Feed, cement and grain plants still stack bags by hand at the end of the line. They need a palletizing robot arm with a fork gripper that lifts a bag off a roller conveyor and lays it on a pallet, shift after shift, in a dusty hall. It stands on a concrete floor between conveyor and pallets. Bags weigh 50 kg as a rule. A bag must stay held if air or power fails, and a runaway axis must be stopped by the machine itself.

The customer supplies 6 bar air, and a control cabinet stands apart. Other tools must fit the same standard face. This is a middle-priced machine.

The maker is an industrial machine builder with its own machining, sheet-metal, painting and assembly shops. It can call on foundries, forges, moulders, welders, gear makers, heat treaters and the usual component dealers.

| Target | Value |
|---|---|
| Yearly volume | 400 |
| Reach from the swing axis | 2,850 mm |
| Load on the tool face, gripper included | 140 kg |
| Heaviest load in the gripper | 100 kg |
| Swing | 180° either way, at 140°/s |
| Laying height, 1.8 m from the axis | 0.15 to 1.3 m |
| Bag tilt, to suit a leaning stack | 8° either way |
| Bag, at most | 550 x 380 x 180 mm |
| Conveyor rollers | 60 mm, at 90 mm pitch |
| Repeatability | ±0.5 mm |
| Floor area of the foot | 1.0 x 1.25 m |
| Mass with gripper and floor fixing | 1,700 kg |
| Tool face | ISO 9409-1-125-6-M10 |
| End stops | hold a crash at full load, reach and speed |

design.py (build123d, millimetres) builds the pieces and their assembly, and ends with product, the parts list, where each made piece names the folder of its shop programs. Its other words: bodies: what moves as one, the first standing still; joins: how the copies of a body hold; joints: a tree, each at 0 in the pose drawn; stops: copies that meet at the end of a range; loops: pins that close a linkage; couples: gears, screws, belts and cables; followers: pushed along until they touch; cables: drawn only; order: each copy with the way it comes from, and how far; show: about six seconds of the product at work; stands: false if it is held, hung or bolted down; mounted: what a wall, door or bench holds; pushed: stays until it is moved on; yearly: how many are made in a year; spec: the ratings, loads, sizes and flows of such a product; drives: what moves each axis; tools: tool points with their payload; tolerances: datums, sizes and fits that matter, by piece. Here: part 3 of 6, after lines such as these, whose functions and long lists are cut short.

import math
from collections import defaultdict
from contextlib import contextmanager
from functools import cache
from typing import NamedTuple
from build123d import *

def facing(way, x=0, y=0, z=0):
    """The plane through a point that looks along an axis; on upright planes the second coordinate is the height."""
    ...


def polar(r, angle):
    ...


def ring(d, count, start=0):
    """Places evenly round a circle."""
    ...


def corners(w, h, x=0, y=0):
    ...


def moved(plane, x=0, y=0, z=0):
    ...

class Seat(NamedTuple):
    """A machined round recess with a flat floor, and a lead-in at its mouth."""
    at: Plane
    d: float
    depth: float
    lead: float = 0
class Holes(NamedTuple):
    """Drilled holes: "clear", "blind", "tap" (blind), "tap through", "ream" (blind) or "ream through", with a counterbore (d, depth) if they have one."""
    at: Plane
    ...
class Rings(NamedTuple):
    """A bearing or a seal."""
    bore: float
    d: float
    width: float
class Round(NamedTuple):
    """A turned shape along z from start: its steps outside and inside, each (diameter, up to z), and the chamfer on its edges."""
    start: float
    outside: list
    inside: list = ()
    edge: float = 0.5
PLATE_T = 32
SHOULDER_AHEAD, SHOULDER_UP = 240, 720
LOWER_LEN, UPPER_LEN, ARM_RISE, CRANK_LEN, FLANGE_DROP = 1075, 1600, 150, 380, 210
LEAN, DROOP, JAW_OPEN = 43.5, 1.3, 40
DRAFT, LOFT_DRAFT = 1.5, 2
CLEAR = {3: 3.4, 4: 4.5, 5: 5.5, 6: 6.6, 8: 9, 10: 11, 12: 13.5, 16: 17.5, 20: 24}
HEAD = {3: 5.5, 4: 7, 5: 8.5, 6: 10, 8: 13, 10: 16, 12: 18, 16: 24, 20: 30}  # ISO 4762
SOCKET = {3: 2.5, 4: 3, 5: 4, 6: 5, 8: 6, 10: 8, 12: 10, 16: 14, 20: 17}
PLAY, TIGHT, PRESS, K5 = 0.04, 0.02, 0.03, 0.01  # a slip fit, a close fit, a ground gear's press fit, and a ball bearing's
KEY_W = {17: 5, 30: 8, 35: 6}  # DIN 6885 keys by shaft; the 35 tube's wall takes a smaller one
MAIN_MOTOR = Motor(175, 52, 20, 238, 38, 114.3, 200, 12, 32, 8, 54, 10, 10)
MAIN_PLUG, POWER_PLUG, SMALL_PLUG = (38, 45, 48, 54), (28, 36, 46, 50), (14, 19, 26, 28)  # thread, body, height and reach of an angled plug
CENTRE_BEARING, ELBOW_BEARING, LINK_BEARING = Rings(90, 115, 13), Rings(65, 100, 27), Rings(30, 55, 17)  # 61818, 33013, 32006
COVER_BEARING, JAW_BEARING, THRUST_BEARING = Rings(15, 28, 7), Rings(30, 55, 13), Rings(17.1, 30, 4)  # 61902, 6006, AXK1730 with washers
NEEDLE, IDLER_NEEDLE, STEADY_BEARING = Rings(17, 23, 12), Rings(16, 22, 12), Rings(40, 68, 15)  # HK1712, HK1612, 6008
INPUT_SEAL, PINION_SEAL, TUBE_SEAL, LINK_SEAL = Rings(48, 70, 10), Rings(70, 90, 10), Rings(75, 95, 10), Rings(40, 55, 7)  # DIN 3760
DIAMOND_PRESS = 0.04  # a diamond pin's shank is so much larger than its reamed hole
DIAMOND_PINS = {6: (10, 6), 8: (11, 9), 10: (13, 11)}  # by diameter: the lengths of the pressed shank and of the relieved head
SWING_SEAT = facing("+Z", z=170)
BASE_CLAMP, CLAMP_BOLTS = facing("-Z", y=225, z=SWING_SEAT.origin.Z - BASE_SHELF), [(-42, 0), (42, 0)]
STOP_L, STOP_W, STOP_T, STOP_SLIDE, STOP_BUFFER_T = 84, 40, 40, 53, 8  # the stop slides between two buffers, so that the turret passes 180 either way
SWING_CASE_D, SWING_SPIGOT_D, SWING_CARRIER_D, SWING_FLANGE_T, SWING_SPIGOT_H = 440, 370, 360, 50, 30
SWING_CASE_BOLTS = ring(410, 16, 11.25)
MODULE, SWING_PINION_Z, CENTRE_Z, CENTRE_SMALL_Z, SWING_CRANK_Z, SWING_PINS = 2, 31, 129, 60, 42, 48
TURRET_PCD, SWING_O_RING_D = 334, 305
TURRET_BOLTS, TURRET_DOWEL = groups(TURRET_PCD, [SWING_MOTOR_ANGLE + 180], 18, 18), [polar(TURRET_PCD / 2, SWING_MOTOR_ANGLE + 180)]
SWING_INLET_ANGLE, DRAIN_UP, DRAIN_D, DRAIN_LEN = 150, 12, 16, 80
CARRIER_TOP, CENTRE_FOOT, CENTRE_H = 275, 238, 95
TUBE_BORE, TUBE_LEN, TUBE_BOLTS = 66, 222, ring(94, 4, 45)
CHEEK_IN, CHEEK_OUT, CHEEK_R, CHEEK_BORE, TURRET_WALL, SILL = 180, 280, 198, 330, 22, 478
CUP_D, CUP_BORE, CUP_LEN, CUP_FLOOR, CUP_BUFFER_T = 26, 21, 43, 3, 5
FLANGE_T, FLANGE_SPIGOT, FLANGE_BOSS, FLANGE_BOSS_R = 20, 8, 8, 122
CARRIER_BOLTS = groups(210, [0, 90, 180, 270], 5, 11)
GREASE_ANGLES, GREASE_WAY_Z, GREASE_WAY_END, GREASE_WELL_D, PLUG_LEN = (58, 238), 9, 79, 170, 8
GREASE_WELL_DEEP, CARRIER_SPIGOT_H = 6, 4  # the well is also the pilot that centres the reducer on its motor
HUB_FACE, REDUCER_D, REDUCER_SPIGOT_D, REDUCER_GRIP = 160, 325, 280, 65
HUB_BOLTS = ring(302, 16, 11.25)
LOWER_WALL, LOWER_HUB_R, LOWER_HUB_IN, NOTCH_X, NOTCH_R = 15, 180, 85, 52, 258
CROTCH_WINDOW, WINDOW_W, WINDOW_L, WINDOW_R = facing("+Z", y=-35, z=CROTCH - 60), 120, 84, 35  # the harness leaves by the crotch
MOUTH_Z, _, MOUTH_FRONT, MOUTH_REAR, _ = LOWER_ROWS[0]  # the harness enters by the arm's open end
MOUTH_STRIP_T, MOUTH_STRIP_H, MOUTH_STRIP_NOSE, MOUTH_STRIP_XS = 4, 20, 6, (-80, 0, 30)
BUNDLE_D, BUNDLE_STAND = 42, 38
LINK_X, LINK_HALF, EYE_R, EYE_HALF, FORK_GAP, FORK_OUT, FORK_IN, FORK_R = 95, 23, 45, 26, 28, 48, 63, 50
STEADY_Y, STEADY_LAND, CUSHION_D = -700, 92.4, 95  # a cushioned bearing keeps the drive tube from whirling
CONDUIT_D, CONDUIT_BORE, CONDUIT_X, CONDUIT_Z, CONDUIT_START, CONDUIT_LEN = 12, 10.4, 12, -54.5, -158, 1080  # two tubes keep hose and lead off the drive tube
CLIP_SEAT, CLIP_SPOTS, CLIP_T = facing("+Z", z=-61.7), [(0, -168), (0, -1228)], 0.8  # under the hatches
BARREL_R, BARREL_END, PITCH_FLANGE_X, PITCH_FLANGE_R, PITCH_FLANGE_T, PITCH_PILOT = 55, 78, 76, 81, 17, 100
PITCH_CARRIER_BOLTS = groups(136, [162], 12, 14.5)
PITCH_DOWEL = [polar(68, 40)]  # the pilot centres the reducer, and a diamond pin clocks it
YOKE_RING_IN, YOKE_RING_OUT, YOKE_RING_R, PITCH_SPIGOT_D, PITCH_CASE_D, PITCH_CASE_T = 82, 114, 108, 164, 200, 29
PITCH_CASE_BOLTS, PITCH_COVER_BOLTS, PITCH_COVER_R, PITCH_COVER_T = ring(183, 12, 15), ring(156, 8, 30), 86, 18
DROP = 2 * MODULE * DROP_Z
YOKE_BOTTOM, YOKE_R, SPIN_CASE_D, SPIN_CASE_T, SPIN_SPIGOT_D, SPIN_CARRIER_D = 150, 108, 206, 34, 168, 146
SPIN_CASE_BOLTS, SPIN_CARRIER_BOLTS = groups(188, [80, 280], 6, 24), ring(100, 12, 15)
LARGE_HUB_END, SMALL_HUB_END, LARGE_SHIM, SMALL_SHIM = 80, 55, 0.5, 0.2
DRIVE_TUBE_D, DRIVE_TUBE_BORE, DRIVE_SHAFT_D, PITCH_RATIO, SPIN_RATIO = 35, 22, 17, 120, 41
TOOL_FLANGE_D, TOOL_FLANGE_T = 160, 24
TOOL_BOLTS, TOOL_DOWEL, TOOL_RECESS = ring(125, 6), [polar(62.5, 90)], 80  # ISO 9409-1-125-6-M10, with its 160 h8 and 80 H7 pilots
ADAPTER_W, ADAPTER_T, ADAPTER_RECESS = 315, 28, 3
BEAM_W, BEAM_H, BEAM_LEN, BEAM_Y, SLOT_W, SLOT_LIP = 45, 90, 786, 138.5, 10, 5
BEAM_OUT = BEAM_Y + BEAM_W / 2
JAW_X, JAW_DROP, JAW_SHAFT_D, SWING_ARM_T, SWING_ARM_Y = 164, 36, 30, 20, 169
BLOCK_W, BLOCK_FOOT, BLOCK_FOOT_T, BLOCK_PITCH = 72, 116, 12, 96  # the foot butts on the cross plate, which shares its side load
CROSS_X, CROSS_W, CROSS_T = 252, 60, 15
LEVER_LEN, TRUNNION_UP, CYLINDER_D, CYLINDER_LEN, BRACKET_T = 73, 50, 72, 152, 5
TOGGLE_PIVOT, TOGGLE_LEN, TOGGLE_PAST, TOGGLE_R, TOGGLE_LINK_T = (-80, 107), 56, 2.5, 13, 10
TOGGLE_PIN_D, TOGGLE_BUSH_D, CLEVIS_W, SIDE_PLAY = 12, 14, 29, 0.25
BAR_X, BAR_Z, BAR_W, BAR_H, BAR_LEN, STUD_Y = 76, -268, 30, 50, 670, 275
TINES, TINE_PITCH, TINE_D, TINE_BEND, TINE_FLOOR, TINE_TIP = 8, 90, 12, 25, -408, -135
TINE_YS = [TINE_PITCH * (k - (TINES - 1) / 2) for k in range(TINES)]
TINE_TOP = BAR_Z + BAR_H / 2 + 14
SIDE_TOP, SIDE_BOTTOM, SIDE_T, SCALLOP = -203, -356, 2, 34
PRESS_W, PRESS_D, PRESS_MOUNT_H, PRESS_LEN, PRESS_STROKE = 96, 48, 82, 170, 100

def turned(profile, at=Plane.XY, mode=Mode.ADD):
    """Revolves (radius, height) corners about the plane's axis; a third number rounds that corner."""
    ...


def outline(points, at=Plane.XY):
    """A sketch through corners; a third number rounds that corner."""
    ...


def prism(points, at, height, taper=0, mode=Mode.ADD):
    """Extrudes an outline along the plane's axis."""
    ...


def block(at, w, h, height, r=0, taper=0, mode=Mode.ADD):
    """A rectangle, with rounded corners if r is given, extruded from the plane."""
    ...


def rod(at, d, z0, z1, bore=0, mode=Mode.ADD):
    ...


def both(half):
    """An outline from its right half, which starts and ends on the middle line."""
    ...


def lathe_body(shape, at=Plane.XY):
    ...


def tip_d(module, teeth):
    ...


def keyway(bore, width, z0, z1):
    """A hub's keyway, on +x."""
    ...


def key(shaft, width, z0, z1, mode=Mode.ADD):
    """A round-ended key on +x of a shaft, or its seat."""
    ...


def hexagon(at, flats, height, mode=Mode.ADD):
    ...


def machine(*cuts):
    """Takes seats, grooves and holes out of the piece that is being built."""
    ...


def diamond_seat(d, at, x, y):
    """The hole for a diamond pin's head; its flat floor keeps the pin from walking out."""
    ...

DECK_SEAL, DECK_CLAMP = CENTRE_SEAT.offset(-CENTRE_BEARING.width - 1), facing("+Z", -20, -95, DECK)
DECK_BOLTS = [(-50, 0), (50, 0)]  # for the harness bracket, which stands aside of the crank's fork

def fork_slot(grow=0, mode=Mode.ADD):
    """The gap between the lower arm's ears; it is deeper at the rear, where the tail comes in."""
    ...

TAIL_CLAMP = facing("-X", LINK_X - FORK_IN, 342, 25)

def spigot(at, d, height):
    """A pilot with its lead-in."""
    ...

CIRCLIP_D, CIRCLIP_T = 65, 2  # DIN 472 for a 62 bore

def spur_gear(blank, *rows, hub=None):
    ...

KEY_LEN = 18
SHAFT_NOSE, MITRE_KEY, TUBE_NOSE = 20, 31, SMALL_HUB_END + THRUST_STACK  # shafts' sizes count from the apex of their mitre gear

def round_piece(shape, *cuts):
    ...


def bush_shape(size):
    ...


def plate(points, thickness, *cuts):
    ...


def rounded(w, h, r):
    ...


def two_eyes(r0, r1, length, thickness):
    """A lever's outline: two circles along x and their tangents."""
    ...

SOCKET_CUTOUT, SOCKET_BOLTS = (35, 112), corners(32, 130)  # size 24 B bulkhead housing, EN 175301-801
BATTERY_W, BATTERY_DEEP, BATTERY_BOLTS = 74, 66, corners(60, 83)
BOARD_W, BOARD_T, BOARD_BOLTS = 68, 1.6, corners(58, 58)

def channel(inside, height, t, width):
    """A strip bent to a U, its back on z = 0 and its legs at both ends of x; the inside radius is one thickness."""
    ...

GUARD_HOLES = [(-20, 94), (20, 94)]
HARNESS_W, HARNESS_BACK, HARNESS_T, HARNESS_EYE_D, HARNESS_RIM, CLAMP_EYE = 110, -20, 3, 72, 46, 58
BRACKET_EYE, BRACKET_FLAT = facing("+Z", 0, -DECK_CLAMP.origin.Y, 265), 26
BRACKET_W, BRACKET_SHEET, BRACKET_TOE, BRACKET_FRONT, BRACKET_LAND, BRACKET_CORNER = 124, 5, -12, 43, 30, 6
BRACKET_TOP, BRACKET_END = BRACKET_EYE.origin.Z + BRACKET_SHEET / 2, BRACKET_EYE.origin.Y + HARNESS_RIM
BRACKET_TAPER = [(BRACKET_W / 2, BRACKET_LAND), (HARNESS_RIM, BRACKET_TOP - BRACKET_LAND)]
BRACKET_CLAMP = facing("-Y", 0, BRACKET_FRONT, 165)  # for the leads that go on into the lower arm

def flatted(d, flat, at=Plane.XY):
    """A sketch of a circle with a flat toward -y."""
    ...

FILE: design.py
def make_harness_bracket():
    with BuildPart() as bracket:
        t, front, top, (foot, head) = BRACKET_SHEET, BRACKET_FRONT, BRACKET_TOP, BRACKET_TAPER
        prism([(BRACKET_TOE, 0), (front + t, 0, 2 * t), (front + t, top - t, t), (BRACKET_END, top - t), (BRACKET_END, top), (front, top, 2 * t), (front, t, t), (BRACKET_TOE, t)],
              facing("+X", -BRACKET_W / 2), BRACKET_W)
        for side in (1, -1):
            prism([(side * x, z) for x, z in (foot, head, (head[0], top), (foot[0], top))], facing("-Y"), -BRACKET_END, mode=Mode.SUBTRACT)
        toe, *_, end = bracket.edges().filter_by(Axis.Z).group_by(Axis.Y)
        fillet(toe + end, BRACKET_CORNER)
        extrude(flatted(HARNESS_EYE_D, BRACKET_FLAT, BRACKET_EYE), t, both=True, mode=Mode.SUBTRACT)
        machine(Holes(facing("+Z", z=t), DECK_BOLTS, CLEAR[6], t), Holes(BRACKET_CLAMP, [(0, 0)], CLEAR[8], t))
    return bracket.part


def make_harness_clamp():
    with BuildPart() as angle:
        back, t, top = HARNESS_BACK, HARNESS_T, CLAMP_EYE + HARNESS_RIM
        prism([(10, 0), (10, t), (back + t, t, t), (back + t, top), (back, top), (back, 0, 2 * t)], facing("+X", -HARNESS_W / 2), HARNESS_W)
        machine(Holes(facing("+Z", z=t), CLAMP_BOLTS, CLEAR[6], t), Holes(facing("-Y", y=back), [(0, CLAMP_EYE)], HARNESS_EYE_D, t))
    return angle.part


# Gripper

ADAPTER_UNDER = facing("-Z", z=-ADAPTER_T)
ADAPTER_BOLTS = [(x, y) for x in (-135, -45, 45, 135) for y in (-BEAM_Y, BEAM_Y)]
PRESS_BOLTS, VALVE_Y, VALVE_BOLTS, SENSOR_Y, SENSOR_BOLTS = corners(76, 28), 91, [(-40, 0), (40, 0)], -92, [(-13, 0), (13, 0)]
HOSE_HOLES, HOSE_HOLE_D, HOSE_BEND_R = [(108, 92), (-108, 92)], 32, 45
TOGGLE_X, TOGGLE_BOLTS = JAW_X + TOGGLE_PIVOT[0], corners(34, 92, 13)
ADAPTER_CUTS = [Seat(Plane.XY, TOOL_FLANGE_D + 0.1, ADAPTER_RECESS, 0.5), *(Seat(facing("+Z", *p), HOSE_HOLE_D, ADAPTER_T, 1) for p in HOSE_HOLES),
                Holes(Plane.XY.offset(-ADAPTER_RECESS), TOOL_BOLTS, CLEAR[10], ADAPTER_T - ADAPTER_RECESS),
                Holes(Plane.XY.offset(-ADAPTER_RECESS), [(x, -y) for x, y in TOOL_DOWEL], 10, 13, "ream"),
                Holes(Plane.XY, ADAPTER_BOLTS, CLEAR[8], ADAPTER_T, cbore=(14, 9)), Holes(Plane.XY.offset(-ADAPTER_RECESS), PRESS_BOLTS, CLEAR[6], ADAPTER_T - ADAPTER_RECESS, cbore=(11, 9)),
                Holes(moved(ADAPTER_UNDER, 0, -VALVE_Y), VALVE_BOLTS, 5, 12, "tap"), Holes(moved(ADAPTER_UNDER, 100, -SENSOR_Y), SENSOR_BOLTS, 4, 10, "tap"),
                Holes(ADAPTER_UNDER, [(side * (TOGGLE_X + x), y) for side in (1, -1) for x, y in TOGGLE_BOLTS], 8, 17, "tap")]


def make_adapter_plate():
    with BuildPart() as adapter:
        block(Plane.XY, ADAPTER_W, 2 * BEAM_OUT, -ADAPTER_T)
        machine(*ADAPTER_CUTS)
    return adapter.part


def beam_section():
    """Outline and hollows of a 45 x 90 strut profile with six 10 slots."""
    half = [(SLOT_W / 2, 0), (SLOT_W / 2, SLOT_LIP), (10, SLOT_LIP), (10, 8.5), (5.5, 13)]
    slot = [(-a, deep) for a, deep in half] + half[::-1]
    w, h, points = BEAM_W / 2, BEAM_H / 2, []
    for way in (1, -1):
        side = [(1.5 - w, -h), *((a, deep - h) for a, deep in slot), (w - 1.5, -h), (w, 1.5 - h), *((w - deep, z + a) for z in (-w, w) for a, deep in slot), (w, h - 1.5)]
        points += [(way * a, way * b) for a, b in side]
    middle = [(19.5, -9.5), (19.5, 9.5), (11, 9.5), (6, 14.5), (-6, 14.5), (-11, 9.5)]
    return points, [middle + [(-a, -b) for a, b in middle], *(corners(6.5, 6.5, x, y) for x, y in corners(BEAM_W - 11, BEAM_H - 11))]


BEAM_BORES = Holes(facing("+X", BEAM_LEN / 2), [(0, -BEAM_W / 2), (0, BEAM_W / 2)], 10, BEAM_LEN)


def make_beam():
    with BuildPart() as beam:
        points, hollows = beam_section()
        prism(points, BEAM_BORES.at, -BEAM_LEN)
        for hollow in hollows:
            prism(hollow, BEAM_BORES.at, -BEAM_LEN, mode=Mode.SUBTRACT)
        machine(BEAM_BORES)
    return beam.part


BEARING_BLOCK_OUTLINE = [(side * p[0], *p[1:]) for side in (1, -1) for p in [(BLOCK_W / 2, -38, 4), (BLOCK_W / 2, JAW_DROP - BLOCK_FOOT_T, 5.5), (BLOCK_FOOT / 2, JAW_DROP - BLOCK_FOOT_T), (BLOCK_FOOT / 2, JAW_DROP)][::side]]
BEARING_BLOCK_CUTS = [Seat(facing("+Z", z=BEAM_W), JAW_BEARING.d - K5, JAW_BEARING.width, 0.5), Seat(facing("+Z", z=BEAM_W - JAW_BEARING.width), 49, BEAM_W - JAW_BEARING.width),
                      Holes(facing("+Y", 0, JAW_DROP, BEAM_W / 2), [(-BLOCK_PITCH / 2, 0), (BLOCK_PITCH / 2, 0)], CLEAR[8], BLOCK_FOOT_T)]


def make_bearing_block():
    return plate(BEARING_BLOCK_OUTLINE, BEAM_W, *BEARING_BLOCK_CUTS)


CROSS_BOLTS, BRACKET_BOLTS = corners(32, 2 * BEAM_Y), corners(36, 36)
CROSS_PLATE_CUTS = [Holes(facing("+Z", z=CROSS_T), CROSS_BOLTS, CLEAR[8], CROSS_T), Holes(facing("+Z", z=CROSS_T), BRACKET_BOLTS, 6, CROSS_T, "tap through")]


def make_cross_plate():
    return plate(corners(CROSS_W, 2 * BEAM_OUT), CROSS_T, *CROSS_PLATE_CUTS)


CYLINDER_BRACKET = (CYLINDER_D + 5, 82, BRACKET_T, 56)  # inside, height, thickness, width
BRACKET_HALF = CYLINDER_BRACKET[0] / 2 + BRACKET_T
CYLINDER_BRACKET_CUTS = [Holes(facing("+X", BRACKET_HALF), [(0, TRUNNION_UP)], 12, 2 * BRACKET_HALF, "ream through"), Holes(facing("-Z"), BRACKET_BOLTS, CLEAR[6], BRACKET_T)]


def make_cylinder_bracket():
    with BuildPart() as bracket:
        channel(*CYLINDER_BRACKET)
        machine(*CYLINDER_BRACKET_CUTS)
    return bracket.part


LOCK_D, LOCK_COLLAR_D, LOCK_COLLAR_T = 34, 56, 16  # a conical locking assembly holds each swing arm, for 380 N m
ROCKER_HALF, LEVER_T, LEVER_ANGLE = SWING_ARM_Y + SWING_ARM_T + LOCK_COLLAR_T, 15, 90 - JAW_OPEN / 2
ROCKER_END_D, LEVER_KEY_LEN = 25, 45
LEVER_IN = CLEVIS_W / 2 + TOGGLE_LINK_T + 2 * SIDE_PLAY  # a jaw has two levers, and the piston rod passes between their links
ROCKER_SHAFT = Round(-ROCKER_HALF, [(ROCKER_END_D, -SWING_ARM_Y), (JAW_SHAFT_D - TIGHT, SWING_ARM_Y), (ROCKER_END_D, ROCKER_HALF)])
ROCKER_KEYS = [(JAW_SHAFT_D, side * (LEVER_IN + LEVER_T / 2) - LEVER_KEY_LEN / 2, LEVER_KEY_LEN) for side in (1, -1)]  # shaft, start, length


def make_rocker_shaft():
    with BuildPart() as shaft:
        lathe_body(ROCKER_SHAFT)
        for d, start, length in ROCKER_KEYS:
            key(d, KEY_W[d], start, start + length, Mode.SUBTRACT)
    return shaft.part


LEVER_HUB_R, LEVER_HUB_W = 28, 48
LEVER_TOP = facing("+Z", z=(LEVER_T + LEVER_HUB_W) / 2)
LEVER_KEYWAY = (JAW_SHAFT_D, KEY_W[JAW_SHAFT_D], LEVER_TOP.origin.Z - LEVER_HUB_W, LEVER_TOP.origin.Z)
LEVER_CUTS = [Holes(LEVER_TOP, [(0, 0)], JAW_SHAFT_D, LEVER_HUB_W, "ream through"), Holes(facing("+Z", z=LEVER_T), [polar(LEVER_LEN, LEVER_ANGLE)], TOGGLE_PIN_D - PRESS, LEVER_T, "ream through"),
              Holes(facing("-Y", 0, -LEVER_HUB_R, LEVER_T / 2), [(0, 0)], 8, 14, "tap through")]


def lever_blade():
    with BuildPart() as blank:
        two_eyes(LEVER_HUB_R, TOGGLE_R, LEVER_LEN, LEVER_T)
    return blank.part.rotate(Axis.Z, LEVER_ANGLE)


def make_lever():
    with BuildPart() as lever:
        add(lever_blade())
        rod(LEVER_TOP, 2 * LEVER_HUB_R - 4, -LEVER_HUB_W, 0)
        machine(*LEVER_CUTS)
        keyway(*LEVER_KEYWAY)
    return lever.part


def aim(start, end):
    return math.degrees(math.atan2(end[1] - start[1], end[0] - start[0]))


def knee(angle):
    """Where the toggle's knee lies with its crank at this angle."""
    return tuple(a + b for a, b in zip(TOGGLE_PIVOT, polar(TOGGLE_LEN, angle)))


LEVER_TIP = polar(LEVER_LEN, LEVER_ANGLE + JAW_OPEN)
TOGGLE_OPEN = aim(TOGGLE_PIVOT, LEVER_TIP) - math.degrees(math.acos(math.dist(TOGGLE_PIVOT, LEVER_TIP) / (2 * TOGGLE_LEN)))
TOGGLE_SHUT = aim(TOGGLE_PIVOT, polar(LEVER_LEN, LEVER_ANGLE)) + TOGGLE_PAST
TOGGLE_DROP = JAW_DROP + BEAM_H - TOGGLE_PIVOT[1]
TOGGLE_FOOT_T, TOGGLE_FLOOR, TOGGLE_FORK_W, TOGGLE_SLOT = 8, 5, 39.5, LEVER_T + 2 * SIDE_PLAY
TOGGLE_FOOT_OUTLINE, TOGGLE_FORK_OUTLINE = [(*p, 4) for p in corners(52, 110, 13)], rounded(25, TOGGLE_FORK_W, 2)
TOGGLE_BRACKET_CUTS = [Holes(facing("+Z", z=TOGGLE_FOOT_T), TOGGLE_BOLTS, CLEAR[8], TOGGLE_FOOT_T),
                       Holes(facing("+Y", 0, TOGGLE_FORK_W / 2, TOGGLE_DROP), [(0, 0)], TOGGLE_PIN_D, TOGGLE_FORK_W, "ream through")]
TOGGLE_CRANK_EYES, TOGGLE_LINK_EYES = (Holes(facing("+Z", z=t), [(0, 0), (TOGGLE_LEN, 0)], TOGGLE_BUSH_D, t, "ream through") for t in (LEVER_T, TOGGLE_LINK_T))


def make_toggle_bracket():
    with BuildPart() as bracket:
        prism(TOGGLE_FOOT_OUTLINE, Plane.XY, TOGGLE_FOOT_T)
        prism(TOGGLE_FORK_OUTLINE, Plane.XY, TOGGLE_DROP + TOGGLE_R)
        block(Plane.XY.offset(TOGGLE_FLOOR), 100, TOGGLE_SLOT, TOGGLE_DROP + TOGGLE_R, mode=Mode.SUBTRACT)
        machine(*TOGGLE_BRACKET_CUTS)
    return bracket.part


def make_toggle_crank():  # past centre its heel lies on the floor of the bracket's slot
    with BuildPart() as crank:
        two_eyes(TOGGLE_R, TOGGLE_R, TOGGLE_LEN, LEVER_T)
        heel = TOGGLE_DROP - TOGGLE_FLOOR
        prism([(0, -8), (40, -8), (34, heel, 3), (22, heel), (0, TOGGLE_R - 1)], Plane.XY.rotated((0, 0, -TOGGLE_SHUT)), LEVER_T)
        machine(TOGGLE_CRANK_EYES)
    return crank.part


def make_toggle_link():
    with BuildPart() as link:
        two_eyes(TOGGLE_R, TOGGLE_R, TOGGLE_LEN, TOGGLE_LINK_T)
        machine(TOGGLE_LINK_EYES)
    return link.part


LEG_IN, LEG_W = BAR_X + BAR_W / 2, 32
LEG_END = BAR_Z - BAR_H / 2
SWING_ARM_OUTLINE = [(-1, 43, 28), (-43, -1, 28), (20, -54, 60), (LEG_IN, -102, 32), (LEG_IN, LEG_END), (LEG_IN + LEG_W - 12, LEG_END), (LEG_IN + LEG_W, LEG_END + 12),
                     (LEG_IN + LEG_W, -92, 52), (54, -15, 60)]
LEG_BOLTS = (BAR_Z + 14, BAR_Z - 4)
SWING_ARM_TOP = facing("+Z", z=SWING_ARM_T)
SWING_ARM_CUTS = [Seat(SWING_ARM_TOP, LOCK_D, SWING_ARM_T, 0.5), Holes(SWING_ARM_TOP, [(40, -37)], 22, SWING_ARM_T),
                  Holes(SWING_ARM_TOP, [(72, -66), *((LEG_IN + LEG_W / 2, z) for z in (-146, -186, -226))], 15, SWING_ARM_T),
                  Holes(facing("+X", LEG_IN + LEG_W, 0, SWING_ARM_T / 2), [(z, 0) for z in LEG_BOLTS], CLEAR[8], LEG_W, cbore=(14, 9))]


def make_swing_arm():
    with BuildPart() as arm:
        prism(SWING_ARM_OUTLINE, Plane.XY, SWING_ARM_T)
        machine(*SWING_ARM_CUTS)
    return arm.part


LEG_YS = (-SWING_ARM_Y - SWING_ARM_T / 2, SWING_ARM_Y + SWING_ARM_T / 2)
STUDS = [(-STUD_Y, 0), (STUD_Y, 0)]
TINE_LOCKS = Holes(facing("-X", -BAR_W / 2), [(y, 0) for y in TINE_YS], 8, BAR_W / 2 - 3, "tap through")  # set screws keep the tines in line
TINE_BAR_CUTS = [Holes(facing("+Z", z=BAR_H / 2), [(0, y) for y in TINE_YS], TINE_D + 0.2, BAR_H), Holes(facing("+X", BAR_W / 2), STUDS, CLEAR[8], BAR_W),
                 Holes(facing("+X", BAR_W / 2), [(y, z - BAR_Z) for y in LEG_YS for z in LEG_BOLTS], 8, 19, "tap"), TINE_LOCKS]


def make_tine_bar():
    with BuildPart() as bar:
        Box(BAR_W, BAR_LEN, BAR_H)
        machine(*TINE_BAR_CUTS)
    return bar.part


TINE_THREAD = 20  # only at the top: the plain shank takes the bending where it leaves the bar
TINE_COLLAR = Rings(TINE_D + PLAY, 22, 12)  # DIN 705 A
TINE_COLLAR_TAP = Holes(facing("+Y", 0, TINE_COLLAR.d / 2, TINE_COLLAR.width / 2), [(0, 0)], 6, 6, "tap through")


def make_tine():
    with BuildPart() as tine:
        with BuildLine(Plane.XZ) as path:
            FilletPolyline((BAR_X, TINE_TOP), (BAR_X, TINE_FLOOR), (TINE_TIP, TINE_FLOOR), radius=TINE_BEND)
        with BuildSketch(facing("+Z", BAR_X, 0, TINE_TOP)):
            Circle(TINE_D / 2)
        sweep(path=path.line)
        chamfer(tine.faces().filter_by(GeomType.PLANE).edges(), 2)
    return tine.part


def make_side_plate():
    with BuildPart() as side:
        with BuildSketch():
            with BuildLine():
                end = TINE_YS[-1] + 12
                Polyline((TINE_YS[0] + 8, SIDE_BOTTOM), (-end, SIDE_BOTTOM), (-end, SIDE_TOP), (end, SIDE_TOP), (end, SIDE_BOTTOM), (TINE_YS[-1] - 8, SIDE_BOTTOM))
                for a, b in zip(TINE_YS, TINE_YS[1:]):  # the conveyor's rollers pass between the tines
                    ThreePointArc((a + 8, SIDE_BOTTOM), ((a + b) / 2, SIDE_BOTTOM + SCALLOP), (b - 8, SIDE_BOTTOM))
                for y in TINE_YS[1:-1]:
                    Line((y - 8, SIDE_BOTTOM), (y + 8, SIDE_BOTTOM))
            make_face()
            with Locations([(y, BAR_Z) for y, _ in STUDS]):
                Circle(CLEAR[8] / 2, mode=Mode.SUBTRACT)
        extrude(amount=SIDE_T, dir=(0, 0, 1))
    return side.part


PRESS_MOUNT_CUTS = [Holes(facing("+Z", z=PRESS_MOUNT_H), PRESS_BOLTS, 7, PRESS_MOUNT_H)]
PRESS_HEAD, PAD_T, PRESS_PLATE_T, PAD_BOLTS = 39, 15, 3, corners(64, 24)
PRESS_PAD_CUTS = [Holes(facing("+Z", z=PAD_T), PAD_BOLTS, CLEAR[6], PAD_T)]
PAD_W, PAD_D = 85, 40


def make_press_mount():
    return plate(corners(PRESS_W, PRESS_D), PRESS_MOUNT_H, *PRESS_MOUNT_CUTS)


def make_press_pad():
    return plate(corners(PAD_W, PAD_D), PAD_T, *PRESS_PAD_CUTS)


def make_press_plate():
    return plate(rounded(130, 260, 15), PRESS_PLATE_T, Holes(facing("+Z", z=PRESS_PLATE_T), PAD_BOLTS, CLEAR[6], PRESS_PLATE_T))


# Bought parts

def make_screw(d, length):  # ISO 4762
    with BuildPart() as screw:
        turned([(0, -length), (d / 2 - 0.5, -length), (d / 2, 0.5 - length), (d / 2, 0), (HEAD[d] / 2, 0), (HEAD[d] / 2, 0.9 * d), (HEAD[d] / 2 - 0.09 * d, d), (0, d)])
        hexagon(Plane.XY.offset(d), SOCKET[d], -0.55 * d, Mode.SUBTRACT)
    return screw.part


def make_button_screw(d, length):  # ISO 7380
    with BuildPart() as screw:
        r, h = {5: 4.75, 6: 5.25, 8: 7, 10: 8.75}[d], 0.55 * d
        turned([(0, -length), (d / 2, -length), (d / 2, 0), (r, 0), (r, 0.15 * h), (0.9 * r, 0.4 * h), (0.45 * r, h), (0, h)])
        hexagon(Plane.XY.offset(h), 0.62 * d, -0.6 * h, Mode.SUBTRACT)
    return screw.part


def make_countersunk_screw():  # ISO 10642 M8x20
    with BuildPart() as screw:
        turned([(0, -20), (4, -20), (4, -4.96), (8.96, 0), (0, 0)])
        hexagon(Plane.XY, 5, -3.5, Mode.SUBTRACT)
    return screw.part


def make_set_screw(d, length):  # ISO 4026
    with BuildPart() as screw:
        lathe_body(Round(-length, [(d, 0)]))
        hexagon(Plane.XY, d / 2, -0.4 * d, Mode.SUBTRACT)
    return screw.part


def make_shoulder_screw(d, length, thread, reach):
    with BuildPart() as screw:
        lathe_body(Round(-length - reach, [(thread, -length), (d - PLAY, 0), (1.5 * d, 0.7 * d)], edge=0.3))
        hexagon(Plane.XY.offset(0.7 * d), d / 2, -0.4 * d, Mode.SUBTRACT)
    return screw.part


def make_nut(d, flats, height):
    with BuildPart() as nut:
        hexagon(Plane.XY, flats, height)
        rod(Plane.XY, d, 0, height, mode=Mode.SUBTRACT)
    return nut.part


def make_lock_nut():  # ISO 7040 M10
    with BuildPart() as nut:
        add(make_nut(10, 16, 8.4))
        turned([(5, 8.4), (7.5, 8.4), (6.4, 11.4), (5, 11.4)])
    return nut.part


def make_ring(bore, d, width):
    """A washer, shim, needle bearing or, without a bore, a dowel or cell."""
    with BuildPart() as piece:
        rod(Plane.XY, d, 0, width, bore)
    return piece.part


def make_diamond_pin(d):
    """Its head bears on two narrow lands at +y and -y, and gives along x."""
    with BuildPart() as pin:
        (shank, head), land, waist = DIAMOND_PINS[d], 0.15 * d, 0.6 * d
        lathe_body(Round(-shank, [(d + DIAMOND_PRESS, 0), (d - PLAY, head)]))
        for side in (1, -1):
            relief = [(waist / 2, 0), (land / 2, d / 2), (d, d / 2), (d, -d / 2), (land / 2, -d / 2)]
            prism([(side * x, y) for x, y in relief], Plane.XY, head, mode=Mode.SUBTRACT)
    return pin.part


def make_race(size, outer, taper=0):
    """One ring of a rolling bearing; the inner one carries the balls, and in a taper bearing it is thickest at the top."""
    with BuildPart() as race:
        middle, w = size.bore / 2 + (0.22 if taper else 0.18) * (size.d - size.bore) + 0.05 * outer, size.width
        back, cone, balls = (size.d if outer else size.bore) / 2, taper * w / 2, 0.18 * (size.d - size.bore)
        track = [] if taper else [(middle, 0.15 * w), (middle + balls, 0.35 * w), (middle + balls, 0.65 * w), (middle, 0.85 * w)]
        turned([(back, 0), (middle - cone, 0), *track, (middle + cone, w), (back, w)])
    return race.part


def make_seal(size):
    with BuildPart() as seal:
        a, b, w = size.bore / 2, size.d / 2, size.width
        turned([(b, 0), (b, w), (a + 1, w), (a, 2), (a, 1), (a + 2, 1), (a + 2.5, w - 2), (b - 2, w - 2), (b - 2, 0)])
    return seal.part


def make_o_ring(bore, cord):
    with BuildPart() as o_ring:
        Torus((bore + cord) / 2, cord / 2)
    return o_ring.part


def make_v_ring():
    with BuildPart() as v_ring:
        r, w = REDUCER_D / 2 - 2, CHEEK_IN - HUB_FACE + 1  # stretched onto the case, its lip pressed to the cheek
        turned([(r, 0), (r + 15, 0), (r + 17, 10), (r + 11, 12), (r + 21, w - 1), (r + 20, w), (r, 13)])
    return v_ring.part


def make_circlip():
    with BuildPart() as clip:
        rod(Plane.XY, CIRCLIP_D, 0, CIRCLIP_T, 54)
        block(facing("+Z", CIRCLIP_D / 2), 20, 12, CIRCLIP_T, mode=Mode.SUBTRACT)
    return clip.part


def make_key(width, length):
    with BuildPart() as piece:
        key(0, width, 0, length)
    return piece.part


def make_grease_nipple():  # DIN 71412 A
    with BuildPart() as nipple:
        turned([(0, -6), (5, -6), (5, 4), (2.4, 7), (2.4, 9), (3.25, 10.5), (2, 13), (0, 13)])
        hexagon(Plane.XY, 11, 4)
    return nipple.part


def make_drain_pipe():
    with BuildPart() as pipe:
        lathe_body(Round(-PLUG_LEN, [(10, 0), (DRAIN_D, DRAIN_LEN)], [(6, DRAIN_LEN - PLUG_LEN - 3), (10, DRAIN_LEN)]))
        for side in (1, -1):  # spanner flats
            block(facing("+Z", side * DRAIN_D / 2, 0, DRAIN_LEN), 2, DRAIN_D, -5, mode=Mode.SUBTRACT)
    return pipe.part


def make_buffer(d, height, thread, reach):
    with BuildPart() as buffer:
        turned([(0, -reach), (thread / 2, -reach), (thread / 2, 0), (d / 2, 0), (d / 2, height, 3), (0, height)])
    return buffer.part


def make_stop_buffer():
    """It is narrower than the trough, so that it can swell."""
    return make_ring(0, STOP_W - 4, STOP_BUFFER_T)

def make_cup_buffer():
    return round_piece(Round(-6, [(CUP_BORE + 0.4, 0), (CUP_D, CUP_BUFFER_T)], edge=1))


def make_steady_cushion():
    """Two lips hold it on the bearing's outer ring; its narrow crown, greased, wedges into the arm's land."""
    with BuildPart() as cushion:
        crown, seat, w, lip = CUSHION_D / 2, STEADY_BEARING.d / 2 - 0.5, STEADY_BEARING.width, 4
        turned([(seat - lip, -lip), (crown - 4, -lip), (crown, w / 2 - 2.5), (crown, w / 2 + 2.5), (crown - 4, w + lip), (seat - lip, w + lip), (seat - lip, w), (seat, w), (seat, 0), (seat - lip, 0)])
    return cushion.part


def octagon(square, corner):
    a, b = square / 2, square / 2 - corner
    return [(a, -b), (a, b), (b, a), (-b, a), (-a, b), (-a, -b), (-b, -a), (b, -a)]


def motor_sockets(m):
    """Power, brake and encoder socket, on the motor's -y side: each the plane of its mouth and its thread."""
    return {"power": (facing("-Y", 0, -m.square / 2 - 18, 32 - m.length), (MAIN_PLUG if m is MAIN_MOTOR else POWER_PLUG)[0]), "brake": (facing("-Y", 0, -m.square / 2 - 18, -0.3 * m.length), 14),
            "encoder": (facing("-Y", 0, -0.3 * m.square - 18, -m.length - m.cap + 10), 14)}


GUARD_Z = -MAIN_MOTOR.length - 78
GUARD_TAPS = [Holes(facing(way, side * MAIN_MOTOR.square / 2, 0, GUARD_Z), GUARD_HOLES, 6, 11, "tap") for side, way in ((1, "+X"), (-1, "-X"))]


def make_motor_stator(m):
    """The flange face is z = 0 and the shaft points to +z."""
    with BuildPart() as stator:
        prism(octagon(m.square, 0.06 * m.square), Plane.XY, -m.flange)
        prism([(*p, 4) for p in octagon(m.square - 2, m.corner)], Plane.XY, -m.length)
        for start, end in ((0, 0.2 * m.length), (0.2 * m.length + 1, 0.62 * m.length), (0.62 * m.length + 1, m.length)):  # end shield, stator and brake housing, with their seams
            prism([(*p, 4) for p in octagon(m.square, m.corner)], Plane.XY.offset(-start), start - end)
        spigot(Plane.XY, m.spigot - PLAY, 5 if m is MAIN_MOTOR else 3)
        for name in ("power", "brake"):
            mouth, d = motor_sockets(m)[name]
            block(mouth.offset(-10), d + 12, d + 12, -9, 3)
            rod(mouth, d, -10, 0)
        turned([(0, 5), (m.shaft / 2 + 4.1, 5), (m.shaft / 2 + 4.1, -24), (0.26 * m.square + 1, -24), (0.26 * m.square + 1, 38 - m.length), (0.36 * m.square, 38 - m.length),
                (0.36 * m.square, -m.length), (0, -m.length)], mode=Mode.SUBTRACT)
        machine(Holes(Plane.XY, ring(m.pcd, 4, 45), CLEAR[m.screw], m.flange), *(GUARD_TAPS if m is MAIN_MOTOR else []))
    return stator.part


def shaft_end_tap(m):
    return Holes(Plane.XY.offset(m.tip), [(0, 0)], m.end_screw, 22, "tap")


def make_motor_rotor(m):
    with BuildPart() as rotor:
        lathe_body(Round(-m.length - 12, [(20, 42 - m.length), (0.52 * m.square, -26), (m.shaft + 8, m.shoulder), (m.shaft - TIGHT, m.tip)]))
        key(m.shaft, m.key - PLAY, m.shoulder + 3, m.tip - 6)
        machine(shaft_end_tap(m))
    return rotor.part


def make_motor_brake(m):
    with BuildPart() as brake:
        rod(Plane.XY, 0.72 * m.square, -m.length, 38 - m.length, 20.2)
    return brake.part


def make_motor_encoder(m):
    with BuildPart() as encoder:
        rod(Plane.XY, 60, 4 - m.length - m.cap, -m.length, 20.2)
    return encoder.part


def make_motor_cap(m):
    with BuildPart() as cap:
        back = facing("-Z", z=-m.length)
        prism([(*p, 6) for p in octagon(m.square - 2, m.corner)], back, m.cap - 21, 12)
        prism([(*p, 6) for p in octagon(0.6 * m.square, 0.14 * m.square)], back, m.cap, 4)
        for spot in ring(0.66 * m.square, 4, 45):  # the cover's screws, sunk into its corners
            seat = moved(back, *spot, m.cap - 21)
            rod(seat, 13, 0, 21, mode=Mode.SUBTRACT)
            rod(seat, HEAD[4], 0, 4)
            hexagon(seat.offset(4), SOCKET[4], -2, Mode.SUBTRACT)
        mouth, d = motor_sockets(m)["encoder"]
        block(mouth.offset(-10), d + 12, d + 4, -14, 3)
        rod(mouth, d, -10, 0)
        rod(back, 60, 0, m.cap - 4, mode=Mode.SUBTRACT)
    return cap.part


def make_plug(thread, d, height, reach):
    """An angled plug with a coupling nut; its lead leaves along +x."""
    with BuildPart() as plug:
        with BuildLine(Plane.XZ) as path:
            FilletPolyline((0, 0), (0, height), (reach, height), radius=0.55 * d)
        with BuildSketch():
            Circle(0.43 * d)
        sweep(path=path.line)
        lathe_body(Round(-9, [(d, 0.3 * d)], [(thread, 0), (0, 0.3 * d)]))
        hexagon(facing("+X", reach, 0, height), 0.9 * d, -0.35 * d)
    return plug.part


HUB_O_RING_D, HUB_O_RING_Z = 275.9, -5.5
CARRIER_END = CHEEK_OUT - FLANGE_SPIGOT - HUB_FACE
CARRIER_TAPS = Holes(Plane.XY.offset(CARRIER_END), CARRIER_BOLTS, 12, 22, "tap")


def make_shoulder_case():
    """z = 0 is the face that bears on the hub."""
    with BuildPart() as case:
        lathe_body(Round(-10, [(REDUCER_SPIGOT_D - 2 * PLAY, 0), (REDUCER_D, REDUCER_GRIP), (280, 96)], [(258, 18), (274, 58), (260, 96)], 1))
        machine(Holes(Plane.XY.offset(REDUCER_GRIP), HUB_BOLTS, CLEAR[12], REDUCER_GRIP))
        rod(Plane.XY.offset(HUB_O_RING_Z), REDUCER_D, -1.8, 1.8, HUB_O_RING_D, Mode.SUBTRACT)
    return case.part


def crank_gear_spots(stage):
    module, pinion, wheel = stage
    return ring(module * (pinion + wheel), 3, 90)


def make_shoulder_carrier(stage):
    with BuildPart() as carrier:
        lathe_body(Round(6, [(257.6, 18.1), (273.6, 57.9), (259.6, CARRIER_END), (GREASE_WELL_D - PLAY, CARRIER_END + CARRIER_SPIGOT_H)], [(54, CARRIER_END + CARRIER_SPIGOT_H)]))
        machine(CARRIER_TAPS, Holes(Plane.XY.offset(76), crank_gear_spots(stage), 36.1, 70))
        rod(Plane.XY, 184.5, CARRIER_END - 2, CARRIER_END, 177.5, Mode.SUBTRACT)
    return carrier.part


def make_crank_gear(module, teeth):
    return spur_gear(Round(0, [(tip_d(module, teeth), 14), (36, 84.9)]), (module, teeth, 0, 14))


SWING_CRANK_SPOTS = ring(MODULE * (CENTRE_SMALL_Z + SWING_CRANK_Z), 3, 54)
SWING_TOP = CARRIER_TOP - SWING_SEAT.origin.Z
SWING_CARRIER_TAPS, SWING_CASE_TAPS = Holes(Plane.XY.offset(SWING_TOP), TURRET_BOLTS, 12, 27, "tap"), Holes(facing("-Z", z=-SWING_SPIGOT_H), TUBE_BOLTS, 6, 13, "tap")
SWING_OUTLET = Holes(facing("-X", -SWING_CASE_D / 2, 0, DRAIN_UP), [(0, 0)], 10, PLUG_LEN + 3, "tap")


def make_swing_case():
    with BuildPart() as case:
        lathe_body(Round(-SWING_SPIGOT_H, [(SWING_SPIGOT_D - 2 * PLAY, 0), (SWING_CASE_D, SWING_FLANGE_T), (386, 85)], [(TUBE_SEAL.bore, -10), (340, 20), (372, 60), (360.4, 85)], 1))
        machine(Holes(Plane.XY.offset(SWING_FLANGE_T), SWING_CASE_BOLTS, CLEAR[12], SWING_FLANGE_T), SWING_CASE_TAPS, SWING_OUTLET, Holes(SWING_OUTLET.at, [(0, 0)], 7, 52))
        rod(facing("+Z", -172), 10, -10, DRAIN_UP, mode=Mode.SUBTRACT)
        rod(Plane.XY, 84, -SWING_SPIGOT_H, 2 - SWING_SPIGOT_H, mode=Mode.SUBTRACT)
    return case.part


def make_swing_carrier():
    with BuildPart() as carrier:
        seat, d = CENTRE_FOOT - SWING_SEAT.origin.Z, SWING_CARRIER_D - 2 * PLAY
        lathe_body(Round(-9, [(339, 20.1), (371.6, 59.9), (d, SWING_TOP)], [(108, seat), (CENTRE_BEARING.d, seat + 15), (298, SWING_TOP)], 1))
        machine(SWING_CARRIER_TAPS, Holes(Plane.XY.offset(seat + 15), SWING_CRANK_SPOTS, 36.1, 69), *(diamond_seat(10, SWING_CARRIER_TAPS.at, x, y) for x, y in TURRET_DOWEL))
        rod(Plane.XY, SWING_O_RING_D + 5.2, SWING_TOP - 2, SWING_TOP, SWING_O_RING_D - 2, Mode.SUBTRACT)
    return carrier.part


PITCH_CASE_END = YOKE_RING_OUT + PITCH_CASE_T
PITCH_CASE_TAPS = Holes(Plane.XY.offset(PITCH_CASE_END), PITCH_COVER_BOLTS, 5, 10, "tap")
PITCH_OUTLET = Holes(facing("-X", -PITCH_CASE_D / 2, 0, YOKE_RING_OUT + PITCH_CASE_T / 2), [(0, 0)], 10, PLUG_LEN + 3, "tap")
PITCH_CARRIER_TAPS = Holes(facing("-Z", z=PITCH_FLANGE_X), [(x, -y) for x, y in PITCH_CARRIER_BOLTS], 8, 15, "tap")


def make_pitch_case():
    """The pitch reducer's sizes count from the middle of the wrist."""
    with BuildPart() as case:
        lathe_body(Round(100, [(PITCH_SPIGOT_D - PLAY, YOKE_RING_OUT), (PITCH_CASE_D, PITCH_CASE_END)], [(136, 110), (144, 126), (136, PITCH_CASE_END - 6), (44.2, PITCH_CASE_END)], 1))
        machine(Holes(Plane.XY.offset(PITCH_CASE_END), PITCH_CASE_BOLTS, CLEAR[8], PITCH_CASE_T, cbore=(14, 10)), PITCH_CASE_TAPS, PITCH_OUTLET, Holes(PITCH_OUTLET.at, [(0, 0)], 5, 34))
    return case.part


def make_pitch_carrier():
    with BuildPart() as carrier:
        lathe_body(Round(PITCH_FLANGE_X, [(160, 99.5), (135.8, 110.1), (143.8, 125.9), (135.8, PITCH_CASE_END - 6.5)],
                         [(PITCH_PILOT, LARGE_HUB_END), (76, 84), (44.1, 105.9), (70.2, 126.1), (44.1, PITCH_CASE_END - 6.5)]))
        machine(PITCH_CARRIER_TAPS, *(diamond_seat(8, PITCH_CARRIER_TAPS.at, x, -y) for x, y in PITCH_DOWEL))
    return carrier.part


def make_pitch_input():
    with BuildPart() as shaft:
        lathe_body(Round(TUBE_NOSE + 0.5, [(DRIVE_TUBE_D - PLAY, 82), (44, 106), (70, 126), (44, PITCH_CASE_END - 1)]))
        key(DRIVE_TUBE_D, KEY_W[DRIVE_TUBE_D] - PLAY, TUBE_NOSE + 1.5, LARGE_HUB_END + 1)
    return shaft.part


SPIN_END = FLANGE_DROP - TOOL_FLANGE_T + 3 - YOKE_BOTTOM
SPIN_OUTLET = Holes(Plane((*polar(SPIN_CASE_D / 2, 32), SPIN_CASE_T / 2), (0, 0, 1), (*polar(1, 32), 0)), [(0, 0)], 10, PLUG_LEN + 3, "tap")
SPIN_CARRIER_TAPS = Holes(Plane.XY.offset(SPIN_END), SPIN_CARRIER_BOLTS, 8, 15, "tap")


def make_spin_case():
    """The spin reducer's sizes count down from the yoke's underside."""
    with BuildPart() as case:
        lathe_body(Round(-7, [(SPIN_SPIGOT_D - PLAY, 0), (SPIN_CASE_D, SPIN_CASE_T)], [(146.2, 6), (156, 26), (146.2, SPIN_CASE_T)], 1))
        machine(Holes(Plane.XY.offset(SPIN_CASE_T), SPIN_CASE_BOLTS, CLEAR[8], SPIN_CASE_T), SPIN_OUTLET, Holes(SPIN_OUTLET.at, [(0, 0)], 5, 27))
    return case.part


def make_spin_carrier():
    with BuildPart() as carrier:
        lathe_body(Round(-6, [(SPIN_CARRIER_D - PLAY, 6.1), (155.8, 25.9), (SPIN_CARRIER_D - PLAY, SPIN_END)], [(40.1, SPIN_END - 4), (0, SPIN_END)]))
        machine(SPIN_CARRIER_TAPS)
    return carrier.part


def make_spin_input():
    with BuildPart() as shaft:
        lathe_body(Round(SHAFT_NOSE + 1, [(DRIVE_SHAFT_D + PRESS, SMALL_HUB_END), (40, YOKE_BOTTOM - DROP + SPIN_END - 4.1)]))
        key(DRIVE_SHAFT_D, KEY_W[DRIVE_SHAFT_D] - PLAY, MITRE_KEY, MITRE_KEY + KEY_LEN)
    return shaft.part


def make_panel_socket():
    with BuildPart() as socket:
        block(Plane.XY, 43, 140, 4, 4)
        block(Plane.XY, 43, 120, 28, 5)
        block(Plane.XY, SOCKET_CUTOUT[0] - 1, SOCKET_CUTOUT[1] - 1, -18, 2)
        block(Plane.XY.offset(28), *SOCKET_CUTOUT, -14, 3, mode=Mode.SUBTRACT)
        for x, y in corners(43, 66):  # locking pegs
            rod(facing("+X", x, y, 18), 6, -1.4, 1.4)
        machine(Holes(Plane.XY.offset(4), SOCKET_BOLTS, CLEAR[4], 4), Holes(Plane.XY.offset(14), [(0, 15 * (k - 2.5)) for k in range(6)], 9, 8))
    return socket.part


CELL_D, CELL_LEN, CELL_SPOTS = 34.2, 61.5, corners(35.2, 35.2)  # IEC LR20
BATTERY_TAPS = [Holes(facing("-Z", z=-BATTERY_DEEP - 6), BOARD_BOLTS, 3, 7, "tap through"), Holes(Plane.XY.offset(4), [(0, 0)], 4, 12, "tap")]


def make_battery_box():
    with BuildPart() as box:
        block(Plane.XY, BATTERY_W + 6, 92, 4, 4)
        block(Plane.XY, BATTERY_W, BATTERY_W, -BATTERY_DEEP, 3)
        for spot in BOARD_BOLTS:
            rod(facing("-Z", *spot, -BATTERY_DEEP), 7, 0, 6)
        machine(Holes(Plane.XY.offset(4), CELL_SPOTS, CELL_D + 0.2, CELL_LEN), Holes(Plane.XY.offset(4), BATTERY_BOLTS, CLEAR[4], 4), *BATTERY_TAPS)
    return box.part


def make_battery_lid():
    return plate(rounded(BATTERY_W, BATTERY_W, 6), 4, Holes(Plane.XY.offset(4), [(0, 0)], CLEAR[4], 4))


def make_bulkhead(bore, height):
    """A gland, air union or socket with an M16 thread through a sheet."""
    with BuildPart() as fitting:
        lathe_body(Round(-10, [(16, 0), (19, height)]))
        hexagon(Plane.XY, 21, 6)
        rod(Plane.XY, bore, -10, height, mode=Mode.SUBTRACT)
    return fitting.part


def make_earth_lug():
    with BuildPart() as lug:
        rod(Plane.XY, 12, 0, 1, 6.4)
        block(facing("+Z", 9), 10, 5, 1)
        rod(facing("+X", z=3), 6, 11, 20, 4)
    return lug.part


def make_grommet():
    """A split insert that grips each lead in a hole of its own; spare holes are plugged."""
    with BuildPart() as grommet:
        t = HARNESS_T / 2
        lathe_body(Round(-t - 3, [(HARNESS_EYE_D + 5, -t), (HARNESS_EYE_D + 0.4, t), (HARNESS_EYE_D + 5, t + 3)]))
        for d, u, v in LEADS.values():
            rod(facing("+Z", u, v), d, -t - 3, t + 3, mode=Mode.SUBTRACT)
    return grommet.part


def make_swing_grommet():
    """A split insert with a flat, which grips each lead at the top of the twisting length."""
    with BuildPart() as grommet:
        t = BRACKET_SHEET / 2
        for z0, z1, over in ((-t - 3, -t, 2.5), (-t, t, 0.2), (t, t + 3, 2.5)):
            extrude(flatted(HARNESS_EYE_D + 2 * over, BRACKET_FLAT + over, Plane.XY.offset(z0)), z1 - z0)
        for d, u, v in LEADS.values():
            rod(facing("+Z", u, -v), d, -t - 3, t + 3, mode=Mode.SUBTRACT)
    return grommet.part


def make_bundle_clamp():
    """A rubber-lined clamp on a boss nut, which stands on z = 0; the bundle runs along y."""
    with BuildPart() as clamp:
        rod(facing("+Y", z=BUNDLE_STAND), BUNDLE_D + 10, -12, 12, BUNDLE_D)
        hexagon(Plane.XY, 17, BUNDLE_STAND - BUNDLE_D / 2 - 2)
        rod(Plane.XY, 8, 0, 13, mode=Mode.SUBTRACT)
    return clamp.part


def make_edge_strip():
    """Rubber strip that lines the window in the lower arm's crotch."""
    with BuildPart() as strip:
        block(CROTCH_WINDOW, WINDOW_W, WINDOW_L, 130, WINDOW_R)
        block(CROTCH_WINDOW, WINDOW_W - 6, WINDOW_L - 6, 130, WINDOW_R - 3, mode=Mode.SUBTRACT)
        fork_slot(LOWER_WALL + 3, Mode.INTERSECT)
        fork_slot(-3, Mode.SUBTRACT)
    return strip.part


def make_mouth_strip(outer, inner, lean):
    """Rubber angle with a round nose, over which the harness slides where it enters the lower arm."""
    inward, top = -math.copysign(1, inner), inner + MOUTH_STRIP_H * math.tan(math.radians(lean))
    profile = [(outer, 0), (inner, 0), (top, MOUTH_STRIP_H), (top + inward * MOUTH_STRIP_T, MOUTH_STRIP_H, 2),
               (inner + inward * MOUTH_STRIP_T, -MOUTH_STRIP_T, MOUTH_STRIP_NOSE), (outer, -MOUTH_STRIP_T, 2)]
    with BuildPart() as strip:
        loft([outline(profile, facing("+X", x, inward * abs(x) * math.tan(math.radians(LOFT_DRAFT)), MOUTH_Z)).face() for x in MOUTH_STRIP_XS], ruled=True)
    return strip.part


def make_conduit_clip():
    """A twin saddle, drawn a little into the two tubes that it presses down."""
    with BuildPart() as clip:
        rise = CONDUIT_Z - CLIP_SEAT.origin.Z
        inner = CONDUIT_X - CONDUIT_D / 2
        for side in (1, -1):
            rod(facing("+Y", side * CONDUIT_X, 0, rise), CONDUIT_D + 2 * CLIP_T, -7, 7, CONDUIT_D - PLAY)
        split(bisect_by=Plane.XY.offset(rise))
        prism(both([(0, 0), (inner, 0), (inner, rise), (inner - CLIP_T, rise), (inner - CLIP_T, CLIP_T), (0, CLIP_T)]), facing("-Y", y=7), 14)
        rod(Plane.XY, CLEAR[5], 0, CLIP_T, mode=Mode.SUBTRACT)
    return clip.part


def make_cable_tie():
    """Drawn tight, so that it bites into hose and lead."""
    with BuildPart() as tie:
        with BuildSketch():
            SlotOverall(20.4, 13.4)
            SlotOverall(18.4, 11.4, mode=Mode.SUBTRACT)
        extrude(amount=2.4, both=True)
        block(facing("+Y", y=6), 6, 6, 7, 1)
    return tie.part


def make_locking_assembly():
    """Drawn as tightened: its cones have spread into the hub and closed on the shaft. z = 0 is the hub's face."""
    with BuildPart() as lock:
        lathe_body(Round(2 - SWING_ARM_T, [(LOCK_D + PLAY, 0), (LOCK_COLLAR_D, LOCK_COLLAR_T)], [(ROCKER_END_D - PLAY, LOCK_COLLAR_T)]))
        for spot in ring(42, 6):
            head = facing("+Z", *spot, LOCK_COLLAR_T + 6)
            rod(head, HEAD[6], -6, 0)
            hexagon(head, SOCKET[6], -3, Mode.SUBTRACT)
    return lock.part


def make_tine_collar():
    return round_piece(bush_shape(TINE_COLLAR), TINE_COLLAR_TAP)


def make_edge_bush(hole):
    """A flanged rubber sleeve for the mouth of a hole that leads pass."""
    with BuildPart() as bush:
        lathe_body(Round(-12, [(hole + 0.4, 0), (hole + 8, 2)], [(hole - 3, 2)], 0.3))
    return bush.part


def make_slot_nut():
    """z = 0 is the beam's face."""
    with BuildPart() as nut:
        prism([(side * a, -deep) for side in (1, -1) for a, deep in [(4.9, 1), (4.9, SLOT_LIP), (9.5, SLOT_LIP), (9.5, 8.3), (6.5, 11.3)][::side]], facing("+X", -10), 20)
        rod(Plane.XY, 8, -12, 0, mode=Mode.SUBTRACT)
    return nut.part


def make_beam_cap():
    with BuildPart() as cap:
        block(Plane.XY, BEAM_W, BEAM_H, 4, 2)
        for spot in BEAM_BORES.spots:
            rod(facing("+Z", *spot), BEAM_BORES.d + 0.08, -10, 0)
    return cap.part


# A jaw cylinder lies along z, its trunnions on y = 0, z = 0 and its rod toward -z
PIVOT_OFFSET = (CROSS_X - JAW_X, JAW_DROP + TRUNNION_UP)
ROD_PIN = knee(TOGGLE_OPEN)
ROD_REACH = math.dist(PIVOT_OFFSET, ROD_PIN)
ROD_TRAVEL = round(ROD_REACH - math.dist(PIVOT_OFFSET, knee(TOGGLE_SHUT)), 2)  # the toggle meets its stop before the piston is home
CYLINDER_SLOPE = math.degrees(math.asin((PIVOT_OFFSET[1] - ROD_PIN[1]) / ROD_REACH))
CYLINDER_BORE, CYLINDER_STROKE, PISTON_AT, PISTON_T, TRUNNION_HALF = 63, 60, 50, 20, CYLINDER_D / 2 + 2
CYLINDER_PORTS = facing("-Y", y=-CYLINDER_D / 2)
CYLINDER_TAPS = [*(Holes(facing(way, side * TRUNNION_HALF), [(0, 0)], 10, 17, "tap") for side, way in ((1, "+X"), (-1, "-X"))),
                 Holes(CYLINDER_PORTS, [(0, PISTON_AT - 8), (0, CYLINDER_LEN - 16)], 10, 8, "tap through")]


def make_jaw_cylinder():
    with BuildPart() as barrel:
        end = PISTON_AT + PISTON_T + CYLINDER_STROKE
        lathe_body(Round(-14, [(CYLINDER_D, PISTON_AT + 8), (CYLINDER_D - 3, end), (CYLINDER_D, CYLINDER_LEN)], edge=1))
        rod(facing("+X"), 20, -TRUNNION_HALF, TRUNNION_HALF)
        turned([(0, -14), (10.05, -14), (10.05, PISTON_AT - 14), (14, PISTON_AT - 14), (14, PISTON_AT), (CYLINDER_BORE / 2, PISTON_AT), (CYLINDER_BORE / 2, end), (8, end), (8, end + 14), (0, end + 14)], mode=Mode.SUBTRACT)
        machine(*CYLINDER_TAPS, Holes(CYLINDER_PORTS, CYLINDER_TAPS[2].spots, 5, 32), Holes(Plane.XY.offset(CYLINDER_LEN), ring(52, 4, 45), 9, 10))
    return barrel.part


def make_jaw_piston():
    with BuildPart() as piston:
        lathe_body(Round(30 - ROD_REACH, [(20, PISTON_AT), (CYLINDER_BORE - 0.1, PISTON_AT + PISTON_T)]))
        prism([(-13, 40), (-13, -14, 8), (13, -14, 8), (13, 40)], facing("+X", -CLEVIS_W / 2, 0, -ROD_REACH), CLEVIS_W)  # clevis
        block(Plane.XY.offset(24 - ROD_REACH), TOGGLE_SLOT, 30, -40, mode=Mode.SUBTRACT)
        machine(Holes(facing("+X", CLEVIS_W / 2, 0, -ROD_REACH), [(0, 0)], TOGGLE_PIN_D, CLEVIS_W))
    return piston.part


PRESS_PORTS = Holes(facing("+X", PRESS_W / 2), [(-12, -22), (-12, -100)], 10, 8, "tap through")
PRESS_TAPS = [Holes(Plane.XY, PRESS_BOLTS, 6, 14, "tap"), PRESS_PORTS]
PRESS_HEAD_TAPS = Holes(facing("-Z", z=-PRESS_LEN - PRESS_HEAD), PAD_BOLTS, 6, 14, "tap")
GUIDE_SPOTS = [(-28, 0), (28, 0)]


def make_press_cylinder():
    with BuildPart() as body:
        block(Plane.XY, PRESS_W, PRESS_D, -PRESS_LEN, 3)
        turned([(0, -20), (16, -20), (16, -40 - PRESS_STROKE), (8.05, -40 - PRESS_STROKE), (8.05, -PRESS_LEN), (0, -PRESS_LEN)], mode=Mode.SUBTRACT)
        machine(*PRESS_TAPS, Holes(facing("-Z", z=-PRESS_LEN), GUIDE_SPOTS, 16.1, PRESS_LEN - 8))
    return body.part


def make_press_slide():
    with BuildPart() as slide:
        lathe_body(Round(-PRESS_LEN - 4, [(16, -40), (31.9, -20)]))
        for spot in GUIDE_SPOTS:
            rod(facing("+Z", *spot), 16, -PRESS_LEN - 4, -10)
        block(Plane.XY.offset(-PRESS_LEN - 2), PRESS_W - 8, PRESS_D - 6, 2 - PRESS_HEAD, 3)
        machine(PRESS_HEAD_TAPS)
    return slide.part


THROTTLE_H, THROTTLE_REACH = 16, 20


def make_throttle():
    """A one-way throttle elbow; its tube leaves along +x."""
    with BuildPart() as throttle:
        lathe_body(Round(-7, [(10, 0), (15, THROTTLE_H + 8), (7, THROTTLE_H + 14)]))
        rod(facing("+X", z=THROTTLE_H), 13, 0, THROTTLE_REACH)
        rod(facing("+X", z=THROTTLE_H), 8, -2, THROTTLE_REACH, mode=Mode.SUBTRACT)
        rod(Plane.XY, 5, -7, THROTTLE_H, mode=Mode.SUBTRACT)
    return throttle.part


VALVE_H, VALVE_PORTS = 62, [(x, y) for x in (-22, 0, 22) for y in (-9, 9)]


def make_valve_block():
    with BuildPart() as valve:
        block(Plane.XY, 92, 42, 25, 2)
        for x in (-22, 0, 22):
            block(facing("+Z", x), 20, 40, VALVE_H, 2)
        machine(Holes(Plane.XY.offset(25), VALVE_BOLTS, CLEAR[5], 25), Holes(Plane.XY.offset(VALVE_H), VALVE_PORTS, 8, 14), Holes(facing("-X", -32, 0, 45), [(0, 0)], 12, 60))
    return valve.part


def make_bag_sensor():
    with BuildPart() as sensor:
        block(Plane.XY, 36, 20, 3, 2)
        block(Plane.XY, 16, 20, 44, 2)
        rod(Plane.XY, 12, 44, 46)
        machine(Holes(Plane.XY.offset(3), SENSOR_BOLTS, CLEAR[4], 3))
    return sensor.part


# Where each copy stands, what it moves with, and when it goes in. Screws go in with thread locker. The flat joints of the wrist and
# its motors, and the threads that open into grease there, get anaerobic sealant

FOOT = Pos(0, 0, PLATE_T)
SHOULDER = FOOT * Pos(0, -SHOULDER_AHEAD, SHOULDER_UP)
LOWER = SHOULDER * Rot(-LEAN, 0, 0)
CRANK = SHOULDER * Rot(DROOP, 0, 0)
LINK = CRANK * Pos(LINK_X, CRANK_LEN, 0) * Rot(-DROOP - LEAN, 0, 0)
ELBOW = LOWER * Pos(0, 0, LOWER_LEN) * Rot(LEAN + DROOP, 0, 0)
ARM = ELBOW * Pos(0, 0, ARM_RISE)
WRIST = ARM * Pos(0, -UPPER_LEN, 0)
YOKE = WRIST * Rot(-DROOP, 0, 0)
GRIPPER = YOKE * Pos(0, 0, ADAPTER_RECESS - FLANGE_DROP)
FLIP = Rot(180, 0, 0)
SEAL_WASHER_T, ARM_WASHER_T, WRIST_WASHER_T = 1.5, 2, 1.6
BASE_EYE, TAIL_EYE = ((*moved(seat, 0, HARNESS_BACK + HARNESS_T / 2, CLAMP_EYE).origin, heading)  # where the grommets grip the bundle, and its heading there
                      for seat, heading in ((BASE_CLAMP, 180), (TAIL_CLAMP, 90)))
SWING_EYE, TURRET_HOLD = ((*(DECK_CLAMP.origin + at.origin), heading) for at, heading in ((BRACKET_EYE, 90), (BRACKET_CLAMP.offset(BUNDLE_STAND), 270)))

PLACES, BODIES = defaultdict(list), defaultdict(list, base=[])

JOINS, JOINTS, COUPLES, LOOPS, STOPS, STEPS, PLUGS, PORTS = [], [], [], [], [], [[]], {}, []


def on(frame, plane, x=0, y=0, z=0):
    return frame * moved(plane, x, y, z).location


def up(z):
    return Pos(0, 0, z)
